We sell water-activated face and body paint to face painters and party suppliers. We need a hinged paint palette tin that holds a full set of colours and can be refilled by the user.

1. We expect to sell 50,000 a year at a middle price. Cost matters in every choice, but the tin must not feel flimsy.
2. It carries twelve colours, all within reach at once, with at least 40 ml of paint in equal shares. Each colour shows a face at least 28 mm across. We supply the paint as a paste (about 1.6 g/ml) that is poured warm and sets.
3. Shut, it measures at most 250 x 105 x 18 mm over everything that sticks out. Filled, it weighs at most 300 g.
4. Shut, it also takes a brush 180 mm long and 10 mm thick, and a short applicator 60 mm long and 10 mm thick. Neither may lie on the paint.
5. Open on a table, it gives room to mix three shades of 2 ml each without their running together. There must be nothing separate to lay out or lose.
6. Users change an empty colour for a new one without tools. It comes out with a pull of 2 to 10 N, and none falls out when the open tin is turned over. A thumb may press a new one home with 30 N and do no lasting damage.
7. A thumb opens the tin with 5 to 15 N. It stays shut when picked up by either half.
8. It is used wet every day and rinsed under the tap. It must not rust, every place where paint water collects must be easy to reach and wipe, and damp paint must be able to dry with the tin shut.

---

**What the numbers ask for**

Forty millilitres over twelve colours is 3.3 ml each. I fill 3.8 ml, or 6 g. Three loads count: a 30 N thumb on one colour, the thumb that opens the tin, and the weight of the filled base hanging from the lid.

The tin is pressed from 0.3 mm stainless steel. The colours sit in plastic pans that can be sold filled as refills.

**Twelve pans and a brush in one plan**

| Choice | Taken | Alternative | Why it loses |
|---|---|---|---|
| Rows | two of six, brush between | three of four | With the smallest allowed pans (29.6 mm over their walls), three rows take 89 of the 96 mm inside a 105 mm deep tin. The brush could only lie on the paint. |
| Pan shape | wide bowl on a narrow foot | straight cup | Its holes would be about as wide as the 32.4 mm rim. At a 33.3 mm pitch that leaves 1 mm of metal between seats. Wider spacing costs a longer tin for the same paint. |
| Hinge height | half the shut height | 11 mm base, 5 mm lid | Open, the lid would slope by 6 mm over about 76 mm. That is 5 mm across a mixing well, and the paint runs out. |
| Pan grip | two sprung tongues | bead all round the foot | A 0.18 mm bite on a 12.1 mm radius strains the foot 1.5% and squeezes the set paint. |

Across the tin, two rims of 32.4, a 17.2 mm gap for the brush and 1 mm at each wall make 84 mm inside. Along it, six pans take 198.9 mm. The rest of the 217.6 mm holds a cross trough for the applicator.

The pans stand on a raised deck. From deck to lid is only 9.1 mm at the lowest, too little for a 10 mm brush, so the deck dips 4 mm into a T-shaped trough. The rims overhang the long trough's rounded edge by about 3 mm, which the narrow foot makes possible.

The deck is a separate insert. Seats pierced in the base itself would leak onto the table, while an insert lifts out for washing.

**A lid that lies level and mixes paint**

The hinge axis is 8 mm above the table. From the axis to the underside of the lid's wells is 7.1 + 0.9 = 8 mm, so at 180 degrees the lid rests level. It has four wells of 46 x 66 mm, 0.9 mm deep, which hold about 2.5 ml each after their sloping sides. I keep the depth to three sheet thicknesses so that the sheet can stretch into them.

Thirteen knuckles are rolled from the rear walls, seven on the base and six on the lid. An odd number puts base knuckles at both ends. The base's grip the 2 mm wire; the lid's have 0.2 mm of play and turn on it. The walls are cut back beside the other half's knuckles, and these gaps are meant to let damp paint dry.

**A catch without an extra piece**

A clasp would add a piece and its fixing. Instead a nib pressed in the lid's skirt snaps under a lip on the base's front rim. It reaches 0.8 mm under the lip. The hinge's play takes 0.1, so the two front walls must spring apart by about 0.7 mm. I estimate 4.2 to 4.9 N at the thumb tab, depending on friction. The tab's rolled tip stands about 4.5 mm above the table, which gives the edge of a thumb a hold.

**Pans that let go by hand**

The foot is 24.0 mm across in a 24.2 mm hole. Two L-shaped tongues rise outside it, so the cup stays closed. Their beads reach 0.18 mm past the hole's edge, on a ramp of only 12 degrees. A pull turns such a tongue outward, so a steep ramp would grip harder the more one pulls. The bowl stands 0.9 mm above the deck, which gives a fingernail a hold.

Ribs under the bowl take the thumb's push. The foot ends 5.5 - 4.8 - 0.3 = 0.4 mm above the base's floor. I estimate that 30 N bends the deck by about that much, at some 210 MPa, and the foot then rests on the floor.

**Materials and processes at 50,000 a year**

| Piece | Material | Process | What it asks of the shape |
|---|---|---|---|
| Base | stainless steel 304, 0.3 mm, annealed | blank, draw, trim; roll rim and lip; press dents; roll knuckles at assembly | 0.9 mm floor radius, 8.8 mm corners, no undercut before rolling |
| Lid | same | blank, draw with wells, restrike shoulder, trim; press nib; roll rim, tab and knuckles | shallow wells and nib with rounded roots |
| Insert | same | blank, draw trough and skirt, pierce seats last, deburr | 12 degree trough walls, holes only in flat metal |
| Hinge wire | stainless steel 304 | straighten, cut, chamfer | stock 2 mm diameter |
| Pan, 12 a tin | HIPS | injection moulding, two side cores | 0.8 mm walls, 1 degree draft |

Drawing makes seamless trays, and 50,000 a year carries the tools. All the metal is stainless because paint water reaches every cut edge and collects in the hinge. Lacquered tinplate costs less, but where it is cut after coating, above all round the seats, it is bare steel and would rust. The only bought-in content is the paste.

**Order of assembly**

1. Roll the base's tabs tight round the wire.
2. Pass the lid's straight tabs over the wire and roll them with play.
3. Snap the insert under four dents in the base's long walls.
4. Pour each colour into its pan aside and let it set.
5. Snap the filled pans into the deck, then shut the tin.

**Check against the brief**

| Need | Verdict |
|---|---|
| 1. Cost | Not costed: tools, sheet and moulding must be priced before release. Stainless sheet costs more than lacquered tinplate, which would rust at its cut edges. |
| 1. Not flimsy | To be tested by hand on a sample. If the lid or the front walls give too easily, they need thicker sheet. |
| 2. Paint | Met: 12 x 3.8 = 46 ml against 40, faces 30.8 mm across against 28, all on one deck. |
| 3. Size | Met: 223 x 93.2 x 16 mm over curls, knuckles, tab and wells, against 250 x 105 x 18. |
| 3. Mass | Met: about 250 g against 300 (base and lid 115, insert 40, wire 5, pans 17, paste 72). |
| 4. Brush and applicator | Met: the long trough leaves about 190 mm beside the applicator for 180 and the cross trough is 72 mm long for 60, with 13 mm from trough floor to lid for 10. Less than 5 mm is left above the pans, even under the wells, so neither can lie on the paint. |
| 5. Mixing | Met on a level table: four wells. 2 ml fills about 0.7 of the 0.9 mm. |
| 6. Pulling a pan | To be tested: 2.3 to 6.5 N estimated. Missed at the loose end of the tolerances, where it can fall to 1.3 N. If force grows with reach, the tolerances take 0.08 of the beads' 0.18 mm; 2 N at the loose end then needs 0.24 mm, and the tight end, at 0.32 mm, pulls more than 11 N. So the beads must reach further on softer tongues, to be worked out against the 10 N limit and the strain in the tongues. |
| 6. Upturned tin | Met by estimate: a filled pan weighs about 0.07 N, against a grip of 1.3 N at its loosest. The insert with its pans weighs 1.3 N, against 14 N at the dents. Whether the set paint stays in its smooth pan is to be tested. |
| 6. 30 N thumb | To be tested. Cold-rolled 304 can yield from about 230 MPa, little above the 210 MPa estimated. If the deck stays bent, the foot must end nearer the base's floor. |
| 7. Opening force | Missed: 4.2 to 4.9 N against 5. With 0.2 mm less bite it can fall to 2.6 N. The nib must bite deeper; how far the front walls can spring without yielding has to be worked out. Bare stainless steel can also rub harder on itself than these figures allow, which raises the force, so the deeper nib must be checked against 15 N too. To be tested. |
| 7. Stays shut | To be tested: the filled base weighs about 1.9 N, of which the catch carries about half. |
| 8. Rust | Met on open faces: base, lid, insert and wire are stainless steel 304, which needs no coating at its cut edges, and the pans are plastic. Not shown in the hinge, where salts from drying paint water can pit 304: a wet-and-dry trial must show whether it needs 316. |
| 8. Washing and drying | Missed in the hinge and inside the rolled edges, where water collects and no cloth reaches. The rolled edges must be filled with sealing compound, and a trial must show that it runs in through their 0.3 mm slit; for the hinge I ask the buyer whether rinsing and air drying will do. Missed behind the pans' tongues, where the 2 mm gap is too narrow for a finger with a cloth: a wider one has to be worked out. Missed under the deck too: the insert should lift out with 14 to 19 N by a finger in an empty seat, which is to be tested, but even deburred the seat's 0.3 mm steel edge can cut that finger, and the skirt's lower edge can cut the hand that wipes it. A blunt hold for the finger and a blunt edge for the skirt have to be worked out. The lid's edge is bare too where its curl ends at the rear corners, and must be blunted there. Drying with the tin shut is to be tested. |

**Trade-offs I accept**

- The front walls are soft, so the catch needs a deep bite to reach even this force.
- The lid has no back stop. Held in the hand, it swings past 180 degrees until the rear walls meet.
- The gaps at the hinge that are meant to dry the paint also let water out if the tin is packed wet.
- The 1.2 mm rim curl is tight for 0.3 mm sheet. Trial rolling must show that it doesn't split; if it does, the curl must grow.
- Stainless steel rubs on stainless steel at the catch and in the hinge and can gall. A trial of repeated opening must show how they wear.
- The rib nearest the long trough hangs over its rounded edge, so each pan bears on the other three.

**A sharp insert and two weak snaps**

The model below still has the sharp seats and skirt edge, the lid's bare rear corners, the narrow gaps behind the tongues, the open rolled edges, the shallow nib and beads and the stiff tongues. All of them hold up release, as does the buyer's answer on the hinge.

design.py (build123d, millimetres) builds the pieces and their assembly, and ends with product, the parts list, where each made piece names the folder of its shop programs. Its other words: bodies: what moves as one, the first standing still; joins: how the copies of a body hold; joints: a tree, each at 0 in the pose drawn; holds_by: the pair that keeps a setting, or hand, or load; stops: copies that meet at the end of a range; order: each copy with the way it comes from, and how far; show: about six seconds of the product at work; set: formed after fitting; yearly: how many are made in a year; spec: the ratings, loads, sizes and flows of such a product.

FILE: design.py
"""Twelve-colour face paint palette in a hinged tin."""
from math import acos, cos, degrees, hypot, radians, sin, sqrt, tan

from build123d import *


# Base
T = 0.3
LENGTH, WIDTH, CORNER_R = 220, 86.4, 10  # over the curled rim
BASE_H, FLOOR_R = 8, 0.9
CURL_R, CURL_ARC = 0.6, 270
ROOT_R = 0.5  # where a dent or boss leaves the sheet
IN_L, IN_W, IN_R = LENGTH - 4 * CURL_R, WIDTH - 4 * CURL_R, CORNER_R - 2 * CURL_R
CORNER_X, CORNER_Y = LENGTH / 2 - CORNER_R, WIDTH / 2 - CORNER_R

# Hinge
KNUCKLES, KNUCKLE_PITCH, KNUCKLE_GAP, KNUCKLE_ARC = 13, 14.1, 0.3, 310
WIRE_D, WIRE_PLAY, WIRE_L = 2, 0.2, 182  # the rim curls at the rear corners stand in its line and keep it in
RELIEF = 1.5  # a wall is cut back this far beside the other shell's knuckles
KNUCKLE_L, HINGE_L = KNUCKLE_PITCH - KNUCKLE_GAP, KNUCKLES * KNUCKLE_PITCH
KNUCKLE_X = [(i - KNUCKLES // 2) * KNUCKLE_PITCH for i in range(KNUCKLES)]
BASE_KNUCKLE_R, LID_KNUCKLE_R = WIRE_D / 2 + T, (WIRE_D + WIRE_PLAY) / 2 + T
HINGE_Y = IN_W / 2 + BASE_KNUCKLE_R
HINGE = (0, HINGE_Y, BASE_H)

# Lid: its shoulder lands on the base's rim, and its skirt passes outside it
WELLS, WELL_PITCH, WELL_L, WELL_W, WELL_CORNER_R = 4, 51, 46, 66, 6  # mixing wells
WELL_H, WELL_DRAFT, WELL_R = 0.9, 50, 1
LID_H = BASE_H - WELL_H  # from its top to the hinge's axis: open, it lies level on its wells
LID_PLAY, LID_SKIRT, SHOULDER_R = 0.3, 3, 0.6  # round the base's rim; below its crown, to the curl; inside
RIM_GAP = 0.2  # at the hinge, so that the shoulder lands at the front first
SHOULDER_Z, LID_REAR = LID_H - RIM_GAP, HINGE_Y - LID_KNUCKLE_R
CURL_END, SKIRT_END = 20, 45  # degrees into the rear corners, where they run out to clear the base
RUN_OUT = [CORNER_Y + (CORNER_R + LID_PLAY + T) * sin(radians(a)) for a in (CURL_END, SKIRT_END)]
LID_OPEN, LID_FLAT, LID_SHUT = 95, 180, -degrees(RIM_GAP / (HINGE_Y + WIDTH / 2 - CURL_R))  # upright, on the table, on the rim
LID_PLACE = Location(HINGE) * Rot(-LID_OPEN, 0, 0) * Rot(0, 180, 0) * Pos(0, -HINGE_Y, -LID_H)

# Catch: a nib in the lid's skirt snaps under the base's lip; below it the lid's rim runs on as a thumb tab
LIP_W, LIP_TIP_W, LIP_OUT = 20, 16, 1.2
LIP_SLOPE = 50  # it brings the nib clear of the lid's shoulder
BOSS_L, BOSS_R, BOSS_H = 5, 1, 0.15  # in the middle of the lip
TAB_W, TAB_TIP_W, TAB_OUT, TAB_SLOPE = 18, 14, 2.8, 45  # it rises from the table
HOOD_W, HOOD_TIP_W, HOOD_R, HOOD_PLAY = 26, 20, 3, 0.1  # the skirt swells round the lip
HOOD_Y = -WIDTH / 2 - LIP_OUT - HOOD_PLAY
NIB_L, NIB_R, CATCH, PRELOAD = 10, 1.1, 0.8, 0.3  # how far it reaches under the lip, and presses on it when shut; the hinge's play comes off both
NIB_Z = SHOULDER_Z + CURL_R + LIP_OUT * tan(radians(LIP_SLOPE)) + sqrt((NIB_R + CURL_R) ** 2 - (NIB_R + CURL_R - CATCH + PRELOAD) ** 2)
NIB_H, NIB_ROOT_R, NIB_LAND = HOOD_PLAY + CATCH, 1, 3 * T  # the land is flat sheet before the tab's bend
TAB_Z = NIB_Z + sqrt((NIB_R + NIB_ROOT_R) ** 2 - (NIB_R + NIB_ROOT_R - NIB_H) ** 2) + NIB_LAND
DIP_W, DIP_TOP_W, DIP_R = 40, 100, 50  # the skirt's edge dips to the tab, so that the base can still be held at its ends

# Insert: it snaps in under four dents and lifts out for washing
INSERT_PLAY, DECK_Z = 0.5, 5.5  # a side; over the table
DECK_R = 1.5
TROUGH_DEPTH, TROUGH_DRAFT, TROUGH_R = 4, 12, 1.2  # it hangs clear of the base's floor
TROUGH_LEFT, TROUGH_W, TROUGH_CORNER_R = -101.8, 21.4, 2.5
CROSS_X, CROSS_L, CROSS_W = 98.6, 72, 13.6
SKIRT_Z = T + FLOOR_R - sqrt(FLOOR_R ** 2 - (FLOOR_R - INSERT_PLAY) ** 2)  # the foot of the floor's radius centres the skirt
HOLE_D = 24.2  # pan seat
DENT_X, DENT_L, DENT_R, DENT_H = 4 * KNUCKLE_PITCH, 4, 2, 0.8  # in the long walls, where the rear one is whole
DENT_Z = DECK_Z - DECK_R + sqrt((DECK_R + DENT_R) ** 2 - (DECK_R + INSERT_PLAY + DENT_R - DENT_H) ** 2)

# Pans and cakes
PAN_D, PAN_WALL, PAN_DRAFT = 32.4, 0.8, 1
BOWL_H, SHELF_Z, FOOT_D, FOOT_H, STAND_D, PAN_R = 5.3, 0.9, HOLE_D - 0.2, 4.8, 28.5, 0.4
STAND_ARCS = 66, 28  # ribs under the bowl: between the tongues, and outside them
TONGUE_W, TONGUE_Y, TONGUE_TOP = 4, 11.8, -0.1  # two springs rise from the foot's floor: their width, outer face and top
TONGUE_GAP, TONGUE_R = 2, 1.2  # to the flat of the foot; inside the bend
BEAD, BEAD_RAMP, BEAD_LEAD = 0.18, 12, 20  # on each tongue: how far it reaches under the deck, and its slopes
BEAD_PRESS = 0.08  # its ramp stays sprung against the hole's edge
FLAT_Y = TONGUE_Y - PAN_WALL - TONGUE_GAP
PASSAGE_W, PASSAGE_DRAFT, PASSAGE_WALL = 4, 0.5, PAN_WALL + 0.1  # for the side cores that form the tongues
PAN_X, PAN_PITCH, ROW_PITCH, PER_ROW = -91.6, 33.3, 49.6, 6
FILL_GAP, MENISCUS_H, MENISCUS_W = 0.6, 0.3, 1.5  # the cake lies below the brim and rises at the wall
WRINKLES, WRINKLE_H, WRINKLE_R, WRINKLE_CENTRE = 16, 0.3, 0.9, (-27, -13)  # arcs about a point beside the gold cake
SHADES = {"White": "#f3f3f1", "Orange": "#b5361c", "Yellow": "#c79e26", "Pink": "#a83952", "Blue": "#334d70", "Violet": "#3e3962",
          "Turquoise": "#5f8d94", "Green": "#40765e", "Red": "#962522", "Dark red": "#70261f", "Black": "#272425", "Gold": "#b5a070"}
SEATS = [(PAN_X + i * PAN_PITCH, side * ROW_PITCH / 2) for side in (1, -1) for i in range(PER_ROW)]


def curl(radius, arc):
    """Section of an edge that rises at the origin and is rolled over toward +x."""
    with BuildSketch(mode=Mode.PRIVATE) as section:
        with BuildLine():
            edge = CenterArc((radius, 0), radius, 180, -arc)
            bore = CenterArc((radius, 0), radius - T, 180, -arc)
            Line(edge @ 0, bore @ 0)
            Line(edge @ 1, bore @ 1)
        make_face()
    return section.sketch


def wall_plane(x, y, z):
    """Cuts across the long wall whose inner face is at y: x points out, y up."""
    return Plane((x, y, z), x_dir=(0, y, 0), z_dir=(y, 0, 0))


def make_knuckles(height, radius, places):
    """Tabs of a rear wall, rolled about an axis at this height."""
    with BuildPart() as knuckles:
        with BuildSketch(*[wall_plane(x, HINGE_Y - radius, height) for x in places]):
            add(curl(radius, KNUCKLE_ARC))
            Rectangle(T, RELIEF, align=(Align.MIN, Align.MAX))
        extrude(amount=KNUCKLE_L / 2, both=True)
    return knuckles.part


def make_dent(length, radius, height, inset, root_r=ROOT_R):
    """Pressed down through a sheet that lies on z = 0, with rounded roots: its crown (inset 0) or its hollow (inset T)."""
    flank = acos(1 - height / (radius + root_r))
    half_w, top = (radius + root_r) * sin(flank), T + inset / 2
    with BuildPart() as dent:
        with BuildSketch(Plane.YZ.offset(length / 2)):
            with BuildLine():
                root = JernArc((half_w, inset), (-1, 0), root_r + inset, degrees(flank))
                crown = TangentArc(root @ 1, (0, inset - height), tangent=root % 1)
                Polyline(root @ 0, (half_w, top), (0, top), crown @ 1)
            make_face()
        revolve(axis=Axis((length / 2, 0, 0), (0, 0, -1)), revolution_arc=180)
        extrude(dent.faces().filter_by(Plane.YZ), amount=length / 2, dir=(-1, 0, 0))
        add(dent.part, rotation=(0, 0, 180))
    return dent.part


def make_lip(y, z, width, tip_w, out, slope):
    """Where a front wall's edge, at y and z, runs on outward and back before it is rolled."""
    rim, tip = y - 2 * CURL_R, y - 2 * CURL_R - out
    with BuildPart() as lip:
        with BuildSketch(wall_plane(0, y, z)):
            with BuildLine():
                rolls = []
                for radius in (CURL_R, CURL_R - T):
                    bend = CenterArc((CURL_R, 0), radius, 180, -90 - slope)
                    run = PolarLine(bend @ 1, out / cos(radians(slope)), -slope)
                    rolls.append(JernArc(run @ 1, run % 1, radius, -CURL_ARC))
                Line((0, 0), (T, 0))
                Line(rolls[0] @ 1, rolls[1] @ 1)
            make_face()
        extrude(amount=width / 2, both=True)
        with BuildSketch():
            Polygon((tip_w / 2, tip), (width / 2, tip), (width / 2, rim), align=None)
            mirror(about=Plane.YZ)
        extrude(amount=2 * z, mode=Mode.SUBTRACT)
    return lip.part


def make_base_form(grow, height):
    """The solid within the drawn base's inner face (grow 0) or outer face (grow T)."""
    with BuildPart() as form:
        with BuildSketch(Plane.XY.offset(T - grow)):
            RectangleRounded(IN_L + 2 * grow, IN_W + 2 * grow, IN_R + grow)
        extrude(amount=height - T + grow)
        fillet(form.edges().group_by(Axis.Z)[0], FLOOR_R + grow)
    return form.part


def make_base():
    x, y, wall_h = IN_L / 2, IN_W / 2, BASE_H - CURL_R
    with BuildPart() as base:
        add(make_base_form(T, wall_h))
        add(make_base_form(0, wall_h), mode=Mode.SUBTRACT)
        # rim: rolled along front, ends and corners
        with BuildLine(Plane.XY.offset(wall_h)) as rim:
            RadiusArc((CORNER_X, y), (x, CORNER_Y), IN_R)
            FilletPolyline((x, CORNER_Y), (x, -y), (-x, -y), (-x, CORNER_Y), radius=IN_R)
            RadiusArc((-x, CORNER_Y), (-CORNER_X, y), IN_R)
        with BuildSketch(wall_plane(CORNER_X, y, wall_h)):
            add(curl(CURL_R, CURL_ARC))
        sweep(path=rim.wire())
        # the curl runs out toward the hinge
        with BuildPart(mode=Mode.PRIVATE) as run_out:
            with BuildSketch(wall_plane(CORNER_X, y, wall_h)):
                add(curl(CURL_R, 180))
            extrude(amount=HINGE_L / 2 - CORNER_X)
            with BuildSketch(Plane.XY.offset(wall_h)):
                Polygon((HINGE_L / 2, y), (CORNER_X, y), (CORNER_X, WIDTH / 2 + T / 2), (HINGE_L / 2, y + T), align=None)
            extrude(amount=BASE_H, mode=Mode.INTERSECT)
        add([run_out.part, run_out.part.mirror(Plane.YZ)])
        with Locations(HINGE):
            Box(HINGE_L + KNUCKLE_GAP, 2 * RELIEF, 2 * RELIEF, mode=Mode.SUBTRACT)
        add(make_knuckles(BASE_H, BASE_KNUCKLE_R, KNUCKLE_X[0::2]))
        # catch lip: the rim runs on outward and down before it is rolled under
        with Locations((0, -WIDTH / 2, wall_h)):
            Box(LIP_W, 2 * CURL_R, BASE_H, mode=Mode.SUBTRACT)
        add(make_lip(-y, wall_h, LIP_W, LIP_TIP_W, LIP_OUT, LIP_SLOPE))
        with Locations(Pos(0, -y - CURL_R, wall_h) * Rot(LIP_SLOPE, 0, 0) * Pos(0, -LIP_OUT / 2 / cos(radians(LIP_SLOPE)), CURL_R) * Rot(180, 0, 0)):
            add(make_dent(BOSS_L, BOSS_R, BOSS_H, 0))
            add(make_dent(BOSS_L, BOSS_R, BOSS_H, T), mode=Mode.SUBTRACT)
        # the deck's edge snaps under these dents
        with Locations(*[Pos(at, side * y, DENT_Z) * Rot(-side * 90, 0, 0) for at in (-DENT_X, DENT_X) for side in (1, -1)]):
            add(make_dent(DENT_L, DENT_R, DENT_H, 0))
            add(make_dent(DENT_L, DENT_R, DENT_H, T), mode=Mode.SUBTRACT)
    return base.part


def skirt_outline(grow):
    """Plan of the lid's skirt with its hood: the inner face (grow 0) or the outer (grow T)."""
    with BuildSketch(mode=Mode.PRIVATE) as plan:
        RectangleRounded(LENGTH + 2 * LID_PLAY, WIDTH + 2 * LID_PLAY, CORNER_R + LID_PLAY)
        front = -WIDTH / 2 - LID_PLAY
        Polygon((-HOOD_W / 2, front), (-HOOD_TIP_W / 2, HOOD_Y), (HOOD_TIP_W / 2, HOOD_Y), (HOOD_W / 2, front), align=None)
        fillet([v for v in plan.vertices() if abs(v.X) < HOOD_W], HOOD_R)
        offset(amount=grow)
    return plan.sketch


def make_lid_form(grow, height):
    """The solid within the drawn lid's inner face (grow 0) or outer face (grow T)."""
    out = grow + LID_REAR - IN_W / 2
    with BuildPart() as form:
        with BuildSketch(Plane.XY.offset(T - grow)):
            RectangleRounded(IN_L + 2 * out, IN_W + 2 * out, IN_R + out)
        extrude(amount=height - T + grow)
        with BuildSketch(Plane.XY.offset(SHOULDER_Z - grow)):
            add(skirt_outline(grow))
        extrude(amount=height - SHOULDER_Z + grow)
        top, shoulder, _ = form.faces().filter_by(Plane.XY).sort_by(Axis.Z)
        fillet(top.edges(), FLOOR_R + grow)
        fillet(shoulder.outer_wire().edges(), SHOULDER_R + grow)
        fillet(form.faces().filter_by(Plane.XY).sort_by(Axis.Z)[1].inner_wires()[0].edges(), SHOULDER_R + T - grow)
        # the rear wall runs straight on into the knuckles
        split(bisect_by=Plane.XZ.offset(-LID_REAR - grow))
        with BuildSketch(Plane.XY.offset(T - grow)):
            with GridLocations(WELL_PITCH, 0, WELLS, 1):
                RectangleRounded(WELL_L, WELL_W, WELL_CORNER_R)
            offset(amount=grow * tan(radians(45 - WELL_DRAFT / 2)))
        extrude(amount=-WELL_H, taper=WELL_DRAFT)
        levels = form.faces().filter_by(Plane.XY).group_by(Axis.Z)
        floors, mouths = levels[0].edges(), levels[1][0].inner_wires().edges()
        fillet(floors, WELL_R + grow)
        fillet(mouths, WELL_R + T - grow)
    return form.part


def make_lid():
    """Lies open side up, like the base."""
    # the lid, apart from its knuckles
    wall_h, plan = SHOULDER_Z + LID_SKIRT, skirt_outline(0).edges()
    hood = ShapeList(edge for edge in plan if abs(edge.center().X) < HOOD_W and edge.center().Y < 0)
    with BuildLine() as dip:
        FilletPolyline((hood.vertices().sort_by(Axis.X)[-1].X, TAB_Z), (DIP_W / 2, TAB_Z), (DIP_TOP_W / 2, wall_h), (CORNER_X, wall_h), radius=DIP_R)
    with BuildPart() as lid:
        add(make_lid_form(T, TAB_Z))
        add(make_lid_form(0, TAB_Z), mode=Mode.SUBTRACT)
        with BuildSketch(Plane.XZ):
            with BuildLine():
                add(dip.line)
                Polyline(dip.line @ 1, (LENGTH, wall_h), (LENGTH, 2 * TAB_Z), dip.line @ 0)
            make_face()
            mirror(about=Plane.YZ)
        extrude(amount=WIDTH, both=True, mode=Mode.SUBTRACT)
        with BuildSketch(Plane.YZ):
            Polygon((RUN_OUT[0], wall_h), (RUN_OUT[1], SHOULDER_Z), (HINGE_Y, SHOULDER_Z), (HINGE_Y, TAB_Z), (RUN_OUT[0], TAB_Z), align=None)
        extrude(amount=LENGTH, both=True, mode=Mode.SUBTRACT)
        # rim
        with BuildLine(mode=Mode.PRIVATE) as rim:
            add([Pos(0, 0, wall_h) * edge for edge in plan if edge.center().X > CORNER_X and edge.center().Y < CORNER_Y])
            CenterArc((CORNER_X, CORNER_Y, wall_h), CORNER_R + LID_PLAY, 0, CURL_END)
            add(Plane.XZ.offset(WIDTH / 2 + LID_PLAY) * dip.line)
            mirror(about=Plane.YZ)
            add([Pos(0, 0, TAB_Z) * edge for edge in hood])
        with BuildSketch(wall_plane(0, HOOD_Y, TAB_Z)):
            add(curl(CURL_R, CURL_ARC))
        sweep(path=rim.wire())
        # thumb tab and nib
        with Locations((0, HOOD_Y - 2 * CURL_R, TAB_Z)):
            Box(TAB_W, 2 * CURL_R, LID_H, mode=Mode.SUBTRACT)
        add(make_lip(HOOD_Y, TAB_Z, TAB_W, TAB_TIP_W, TAB_OUT, TAB_SLOPE))
        with Locations(Pos(0, HOOD_Y, NIB_Z) * Rot(90, 0, 0)):
            add(make_dent(NIB_L, NIB_R, NIB_H, 0, NIB_ROOT_R))
            add(make_dent(NIB_L, NIB_R, NIB_H, T, NIB_ROOT_R), mode=Mode.SUBTRACT)
        with Locations((0, HINGE_Y, LID_H)):
            Box(HINGE_L + KNUCKLE_GAP, 2 * RELIEF, 2 * RELIEF, mode=Mode.SUBTRACT)
        add(make_knuckles(LID_H, LID_KNUCKLE_R, KNUCKLE_X[1::2]))
    return lid.part


def make_deck_form(inset):
    """The solid under the insert's top face (inset 0) or under its underside (inset T)."""
    top, gap, grow = DECK_Z - inset, INSERT_PLAY + inset, inset * tan(radians(45 - TROUGH_DRAFT / 2))
    with BuildPart() as form:
        with BuildSketch(Plane.XY.offset(-DECK_R)):
            RectangleRounded(IN_L - 2 * gap, IN_W - 2 * gap, IN_R - gap)
        extrude(amount=top + DECK_R)
        fillet(form.edges().group_by(Axis.Z)[-1], DECK_R - inset)
        with BuildSketch(Plane.XY.offset(top)) as trough:
            with Locations((TROUGH_LEFT, 0)):
                Rectangle(CROSS_X - TROUGH_LEFT, TROUGH_W, align=(Align.MIN, Align.CENTER))
            with Locations((CROSS_X, 0)):
                SlotOverall(CROSS_L, CROSS_W, rotation=90)
            fillet([v for v in trough.vertices() if abs(v.Y) < TROUGH_W], TROUGH_CORNER_R)
            offset(amount=grow)
        extrude(amount=-TROUGH_DEPTH, taper=TROUGH_DRAFT, mode=Mode.SUBTRACT)
        levels = form.faces().filter_by(Plane.XY).sort_by(Axis.Z)
        floor, mouth = levels[1].edges(), levels[-1].inner_wires()[0].edges()
        fillet(floor, TROUGH_R + inset)
        fillet(mouth, TROUGH_R - inset)
    return form.part


def make_insert():
    with BuildPart() as insert:
        add(make_deck_form(0))
        add(make_deck_form(T), mode=Mode.SUBTRACT)
        with BuildSketch(Plane.XY.offset(SKIRT_Z)):
            RectangleRounded(LENGTH, WIDTH, CORNER_R)
            offset(amount=-2 * CURL_R - DECK_R, mode=Mode.SUBTRACT)
        extrude(amount=-DECK_Z, mode=Mode.SUBTRACT)
        with BuildSketch(Plane.XY.offset(DECK_Z)):
            with Locations(*SEATS):
                Circle(HOLE_D / 2)
        extrude(amount=-T, mode=Mode.SUBTRACT)
    return insert.part


def make_pan_hollow():
    """The room inside a pan, to the brim; z = 0 is the deck."""
    lean, bowl_r, foot_r = tan(radians(PAN_DRAFT)), PAN_D / 2 - PAN_WALL, FOOT_D / 2 - PAN_WALL
    floor, ledge, flat = PAN_WALL - FOOT_H, SHELF_Z + PASSAGE_WALL, FLAT_Y - PASSAGE_WALL
    with BuildPart() as hollow:
        with BuildSketch(Plane.XZ) as section:
            Polygon((0, floor), (foot_r - (ledge - floor) * lean, floor), (foot_r, ledge),
                    (bowl_r - (BOWL_H - ledge) * lean, ledge), (bowl_r, BOWL_H), (0, BOWL_H), align=None)
            low, step, high = section.vertices().sort_by(Axis.X)[2:5]
            fillet([low, high], PAN_R)
            fillet(step, PAN_R + PAN_WALL)
        revolve(axis=Axis.Z)
        # the foot is flat behind each tongue
        with BuildSketch(Plane.YZ) as section:
            Polygon((0, floor), (0, -FOOT_H), (bowl_r, -FOOT_H), (bowl_r, ledge), (flat, ledge), (flat - (ledge - floor) * lean, floor), align=None)
            fillet(section.vertices().sort_by(Axis.X)[2:4], PAN_R)
            mirror(about=Plane.YZ)
        extrude(amount=bowl_r, both=True, mode=Mode.SUBTRACT)
    return hollow.part


def make_passages(length):
    """The room under the bowl in which the tongues stand; it widens both ways along x."""
    with BuildPart() as passages:
        with BuildSketch(Plane.YZ) as section:
            with Locations((FLAT_Y, SHELF_Z)):
                Rectangle(PASSAGE_W, SHELF_Z + FOOT_H + PASSAGE_WALL, align=(Align.MIN, Align.MAX))
            fillet(section.vertices().sort_by_distance((FLAT_Y, SHELF_Z))[0], PAN_R)
            mirror(about=Plane.YZ)
        extrude(amount=length, both=True, taper=-PASSAGE_DRAFT)
    return passages.part


def make_tongue():
    """An L-shaped spring on the foot's floor, with a bead that follows the hole's edge."""
    inner, floor, crest = TONGUE_Y - PAN_WALL, PAN_WALL - FOOT_H, HOLE_D / 2 + BEAD
    up, down = tan(radians(BEAD_RAMP)), tan(radians(BEAD_LEAD))
    z, back = -T - (BEAD - BEAD_PRESS) / up, TONGUE_Y - PAN_WALL / 2
    with BuildPart() as tongue:
        with BuildSketch(Plane.YZ):
            Polygon((back, TONGUE_TOP), (back, z - (crest - back) / down), (crest, z), (crest - (TONGUE_TOP - z) * up, TONGUE_TOP), align=None)
        revolve(axis=Axis.Z)
        with Locations((0, back, 0)):
            Box(TONGUE_W, PAN_D, PAN_D, align=(Align.CENTER, Align.MIN, Align.CENTER), mode=Mode.INTERSECT)
        with BuildSketch(Plane.YZ) as section:
            root = FLAT_Y - PAN_R
            Polygon((root, -FOOT_H), (TONGUE_Y, -FOOT_H), (TONGUE_Y, TONGUE_TOP), (inner, TONGUE_TOP), (inner, floor), (FLAT_Y, floor),
                    (FLAT_Y, floor + PAN_WALL), (root, floor + PAN_WALL), align=None)
            for corner, radius in (((FLAT_Y, floor), PAN_R), ((inner, floor), TONGUE_R), ((TONGUE_Y, -FOOT_H), TONGUE_R + PAN_WALL)):
                fillet(section.vertices().sort_by_distance(corner)[0], radius)
        extrude(amount=TONGUE_W / 2, both=True)
    return tongue.part

def make_pan():
    """A stepped cup: the bowl stands on the deck by four ribs, and the beads of two tongues snap under the hole's edge."""
    lean, foot_r = tan(radians(PAN_DRAFT)), FOOT_D / 2
    with BuildPart() as pan:
        with BuildSketch(Plane.XZ) as section:
            Polygon((0, -FOOT_H), (foot_r - (FOOT_H + SHELF_Z) * lean, -FOOT_H), (foot_r, SHELF_Z),
                    (PAN_D / 2 - (BOWL_H - SHELF_Z) * lean, SHELF_Z), (PAN_D / 2, BOWL_H), (0, BOWL_H), align=None)
            low, step, high = section.vertices().sort_by(Axis.X)[2:5]
            fillet([low, high], PAN_R + PAN_WALL)
            fillet(step, PAN_R)
        revolve(axis=Axis.Z)
        add([make_pan_hollow(), make_passages(PAN_D / 2)], mode=Mode.SUBTRACT)
        with BuildSketch():
            with BuildLine(mode=Mode.PRIVATE):
                ribs = [CenterArc((0, 0), STAND_D / 2, 90 * i - arc / 2, arc) for i, arc in enumerate(2 * STAND_ARCS)]
            for rib in ribs:
                SlotArc(rib, PAN_WALL)
        extrude(amount=SHELF_Z)
        fillet([edge for edge in pan.edges(Select.LAST) if abs(edge.center().Z - SHELF_Z) < 0.01], PAN_R / 2)
        with PolarLocations(0, 2):
            add(make_tongue())
    return pan.part


def make_cake():
    r, edge = PAN_D / 2 - PAN_WALL, BOWL_H - FILL_GAP
    with BuildPart() as cake:
        add(make_pan_hollow())
        with BuildSketch(Plane.XZ):
            with BuildLine():
                level = Line((0, edge - MENISCUS_H), (r - MENISCUS_W, edge - MENISCUS_H))
                TangentArc(level @ 1, (r, edge), tangent=(1, 0))
                Polyline((r, edge), (PAN_D, edge), (PAN_D, BOWL_H), (0, BOWL_H), level @ 0)
            make_face()
        revolve(axis=Axis.Z, mode=Mode.SUBTRACT)
    return cake.part


def make_gold_cake():
    """The metallic shade dries with a wrinkled skin."""
    # its irregular wrinkles are drawn as uneven arcs
    level, step = BOWL_H - FILL_GAP - MENISCUS_H, PAN_D / WRINKLES / 2
    start = hypot(*WRINKLE_CENTRE) - PAN_D / 2
    skin = [(start + (i + sin(1.3 * i) / 4) * step, level + (-1) ** i * WRINKLE_H * (2 + sin(0.9 * i)) / 6) for i in range(2 * WRINKLES + 1)]
    with BuildPart() as cake:
        add(make_pan_hollow())
        with BuildSketch(Plane(WRINKLE_CENTRE, x_dir=(0, -1, 0), z_dir=(-1, 0, 0))):
            with BuildLine():
                FilletPolyline(*skin, radius=WRINKLE_R)
                Polyline(skin[0], (skin[0][0], 2 * BOWL_H), (skin[-1][0], 2 * BOWL_H), skin[-1])
            make_face()
        revolve(axis=Axis(WRINKLE_CENTRE, (0, 0, 1)), revolution_arc=180, mode=Mode.SUBTRACT)
    return cake.part


def make_wire():
    with BuildPart() as wire:
        Cylinder(WIRE_D / 2, WIRE_L, rotation=(0, 90, 0))
        chamfer(wire.edges().filter_by(GeomType.CIRCLE), T)
    return wire.part


if __name__ == "__main__":
    pan, cake = make_pan(), make_cake()
    seat = [Location((x, y, DECK_Z)) for x, y in SEATS]
    assembly = Compound(children=[
        Location((0, 0, 0)) * make_base(),  # Base-1
        LID_PLACE * make_lid(),  # Lid-1
        Location(HINGE) * make_wire(),  # Hinge wire-1
        Location((0, 0, 0)) * make_insert(),  # Insert-1
        *[place * pan for place in seat],  # Pan
        seat[0] * cake,  # White cake-1
        seat[1] * cake,  # Orange cake-1
        seat[2] * cake,  # Yellow cake-1
        seat[3] * cake,  # Pink cake-1
        seat[4] * cake,  # Blue cake-1
        seat[5] * cake,  # Violet cake-1
        seat[6] * cake,  # Turquoise cake-1
        seat[7] * cake,  # Green cake-1
        seat[8] * cake,  # Red cake-1
        seat[9] * cake,  # Dark red cake-1
        seat[10] * cake,  # Black cake-1
        seat[11] * make_gold_cake(),  # Gold cake-1
    ])

PANS = [f"Pan-{i + 1}" for i in range(len(SEATS))]
CAKES = [f"{shade} cake-1" for shade in SHADES]
SHUT, FLAT = LID_SHUT - LID_OPEN, LID_FLAT - LID_OPEN
product = {
    "name": "Twelve-colour face paint palette in a hinged tin",
    "yearly": 50000,
    "pieces": {
        "Base": {"folder": "base", "material": "stainless steel 304", "finish": "stainless steel", "set": True},
        "Lid": {"folder": "lid", "material": "stainless steel 304", "finish": "stainless steel", "set": True},
        "Insert": {"folder": "insert", "material": "stainless steel 304", "finish": "stainless steel"},
        "Hinge wire": {"folder": "hinge_wire", "material": "stainless steel 304", "finish": "stainless steel"},
        "Pan": {"folder": "pan", "material": "HIPS", "finish": "white plastic"},
        **{f"{shade} cake": {"bought": f"water make-up paste, {shade.lower()}, 3.8 ml", "material": "make-up paste", "grams": 6, "finish": f"{colour} paint"}
           for shade, colour in SHADES.items()},
    },
    "bodies": {"case": ["Base-1"], "lid": ["Lid-1"]},
    "joins": [["Hinge wire-1", "Base-1", "crimp"], ["Insert-1", "Base-1", "snap"],
              *[[pan, "Insert-1", "snap"] for pan in PANS],
              *[[cake, pan, "glue"] for cake, pan in zip(CAKES, PANS)]],
    # its range ends on the table, though in the hand it goes on until the rear walls meet
    "joints": [{"name": "open", "type": "hinge", "on": "case", "moves": "lid", "at": HINGE, "axis": [-1, 0, 0], "range": [SHUT, FLAT], "holds_by": "posed"}],
    # just before it shuts the nib rides over the lip: the front walls of lid and base spring apart, and a thumb at the tab opens it
    "stops": [{"joint": "open", "at": SHUT, "between": ["Lid-1", "Base-1"]}],
    "order": [{"put": ["Base-1"]},
              {"put": ["Hinge wire-1"], "from": [0, 1, 0], "travel": 20},  # the base's tabs are rolled tight round it
              {"put": ["Lid-1"], "from": [0, 1, 0], "travel": 20},  # its straight tabs pass over the wire and are rolled with play
              {"put": ["Insert-1"], "from": [0, 0, 1], "travel": 20},
              *[step for pan, cake in zip(PANS, CAKES) for step in (
                  {"group": f"filled {pan}", "steps": [{"put": [pan]}, {"put": [cake], "from": [0, 0, 1], "travel": 20}]},
                  {"put": [f"@filled {pan}"], "from": [0, 0, 1], "travel": 20})]],
    "show": [{"move": {"open": SHUT}, "seconds": 1.8}, {"move": {"open": FLAT}, "seconds": 2.8}, {"move": {"open": 0}, "seconds": 1.4}],
    "spec": {"size": [LENGTH + 2 * LID_PLAY + 4 * CURL_R, None, None], "grams": 250,
             "loads": [{"on": "Pan-9", "newtons": 30, "way": [0, 0, -1]}]},  # a thumb that presses a refill home
}
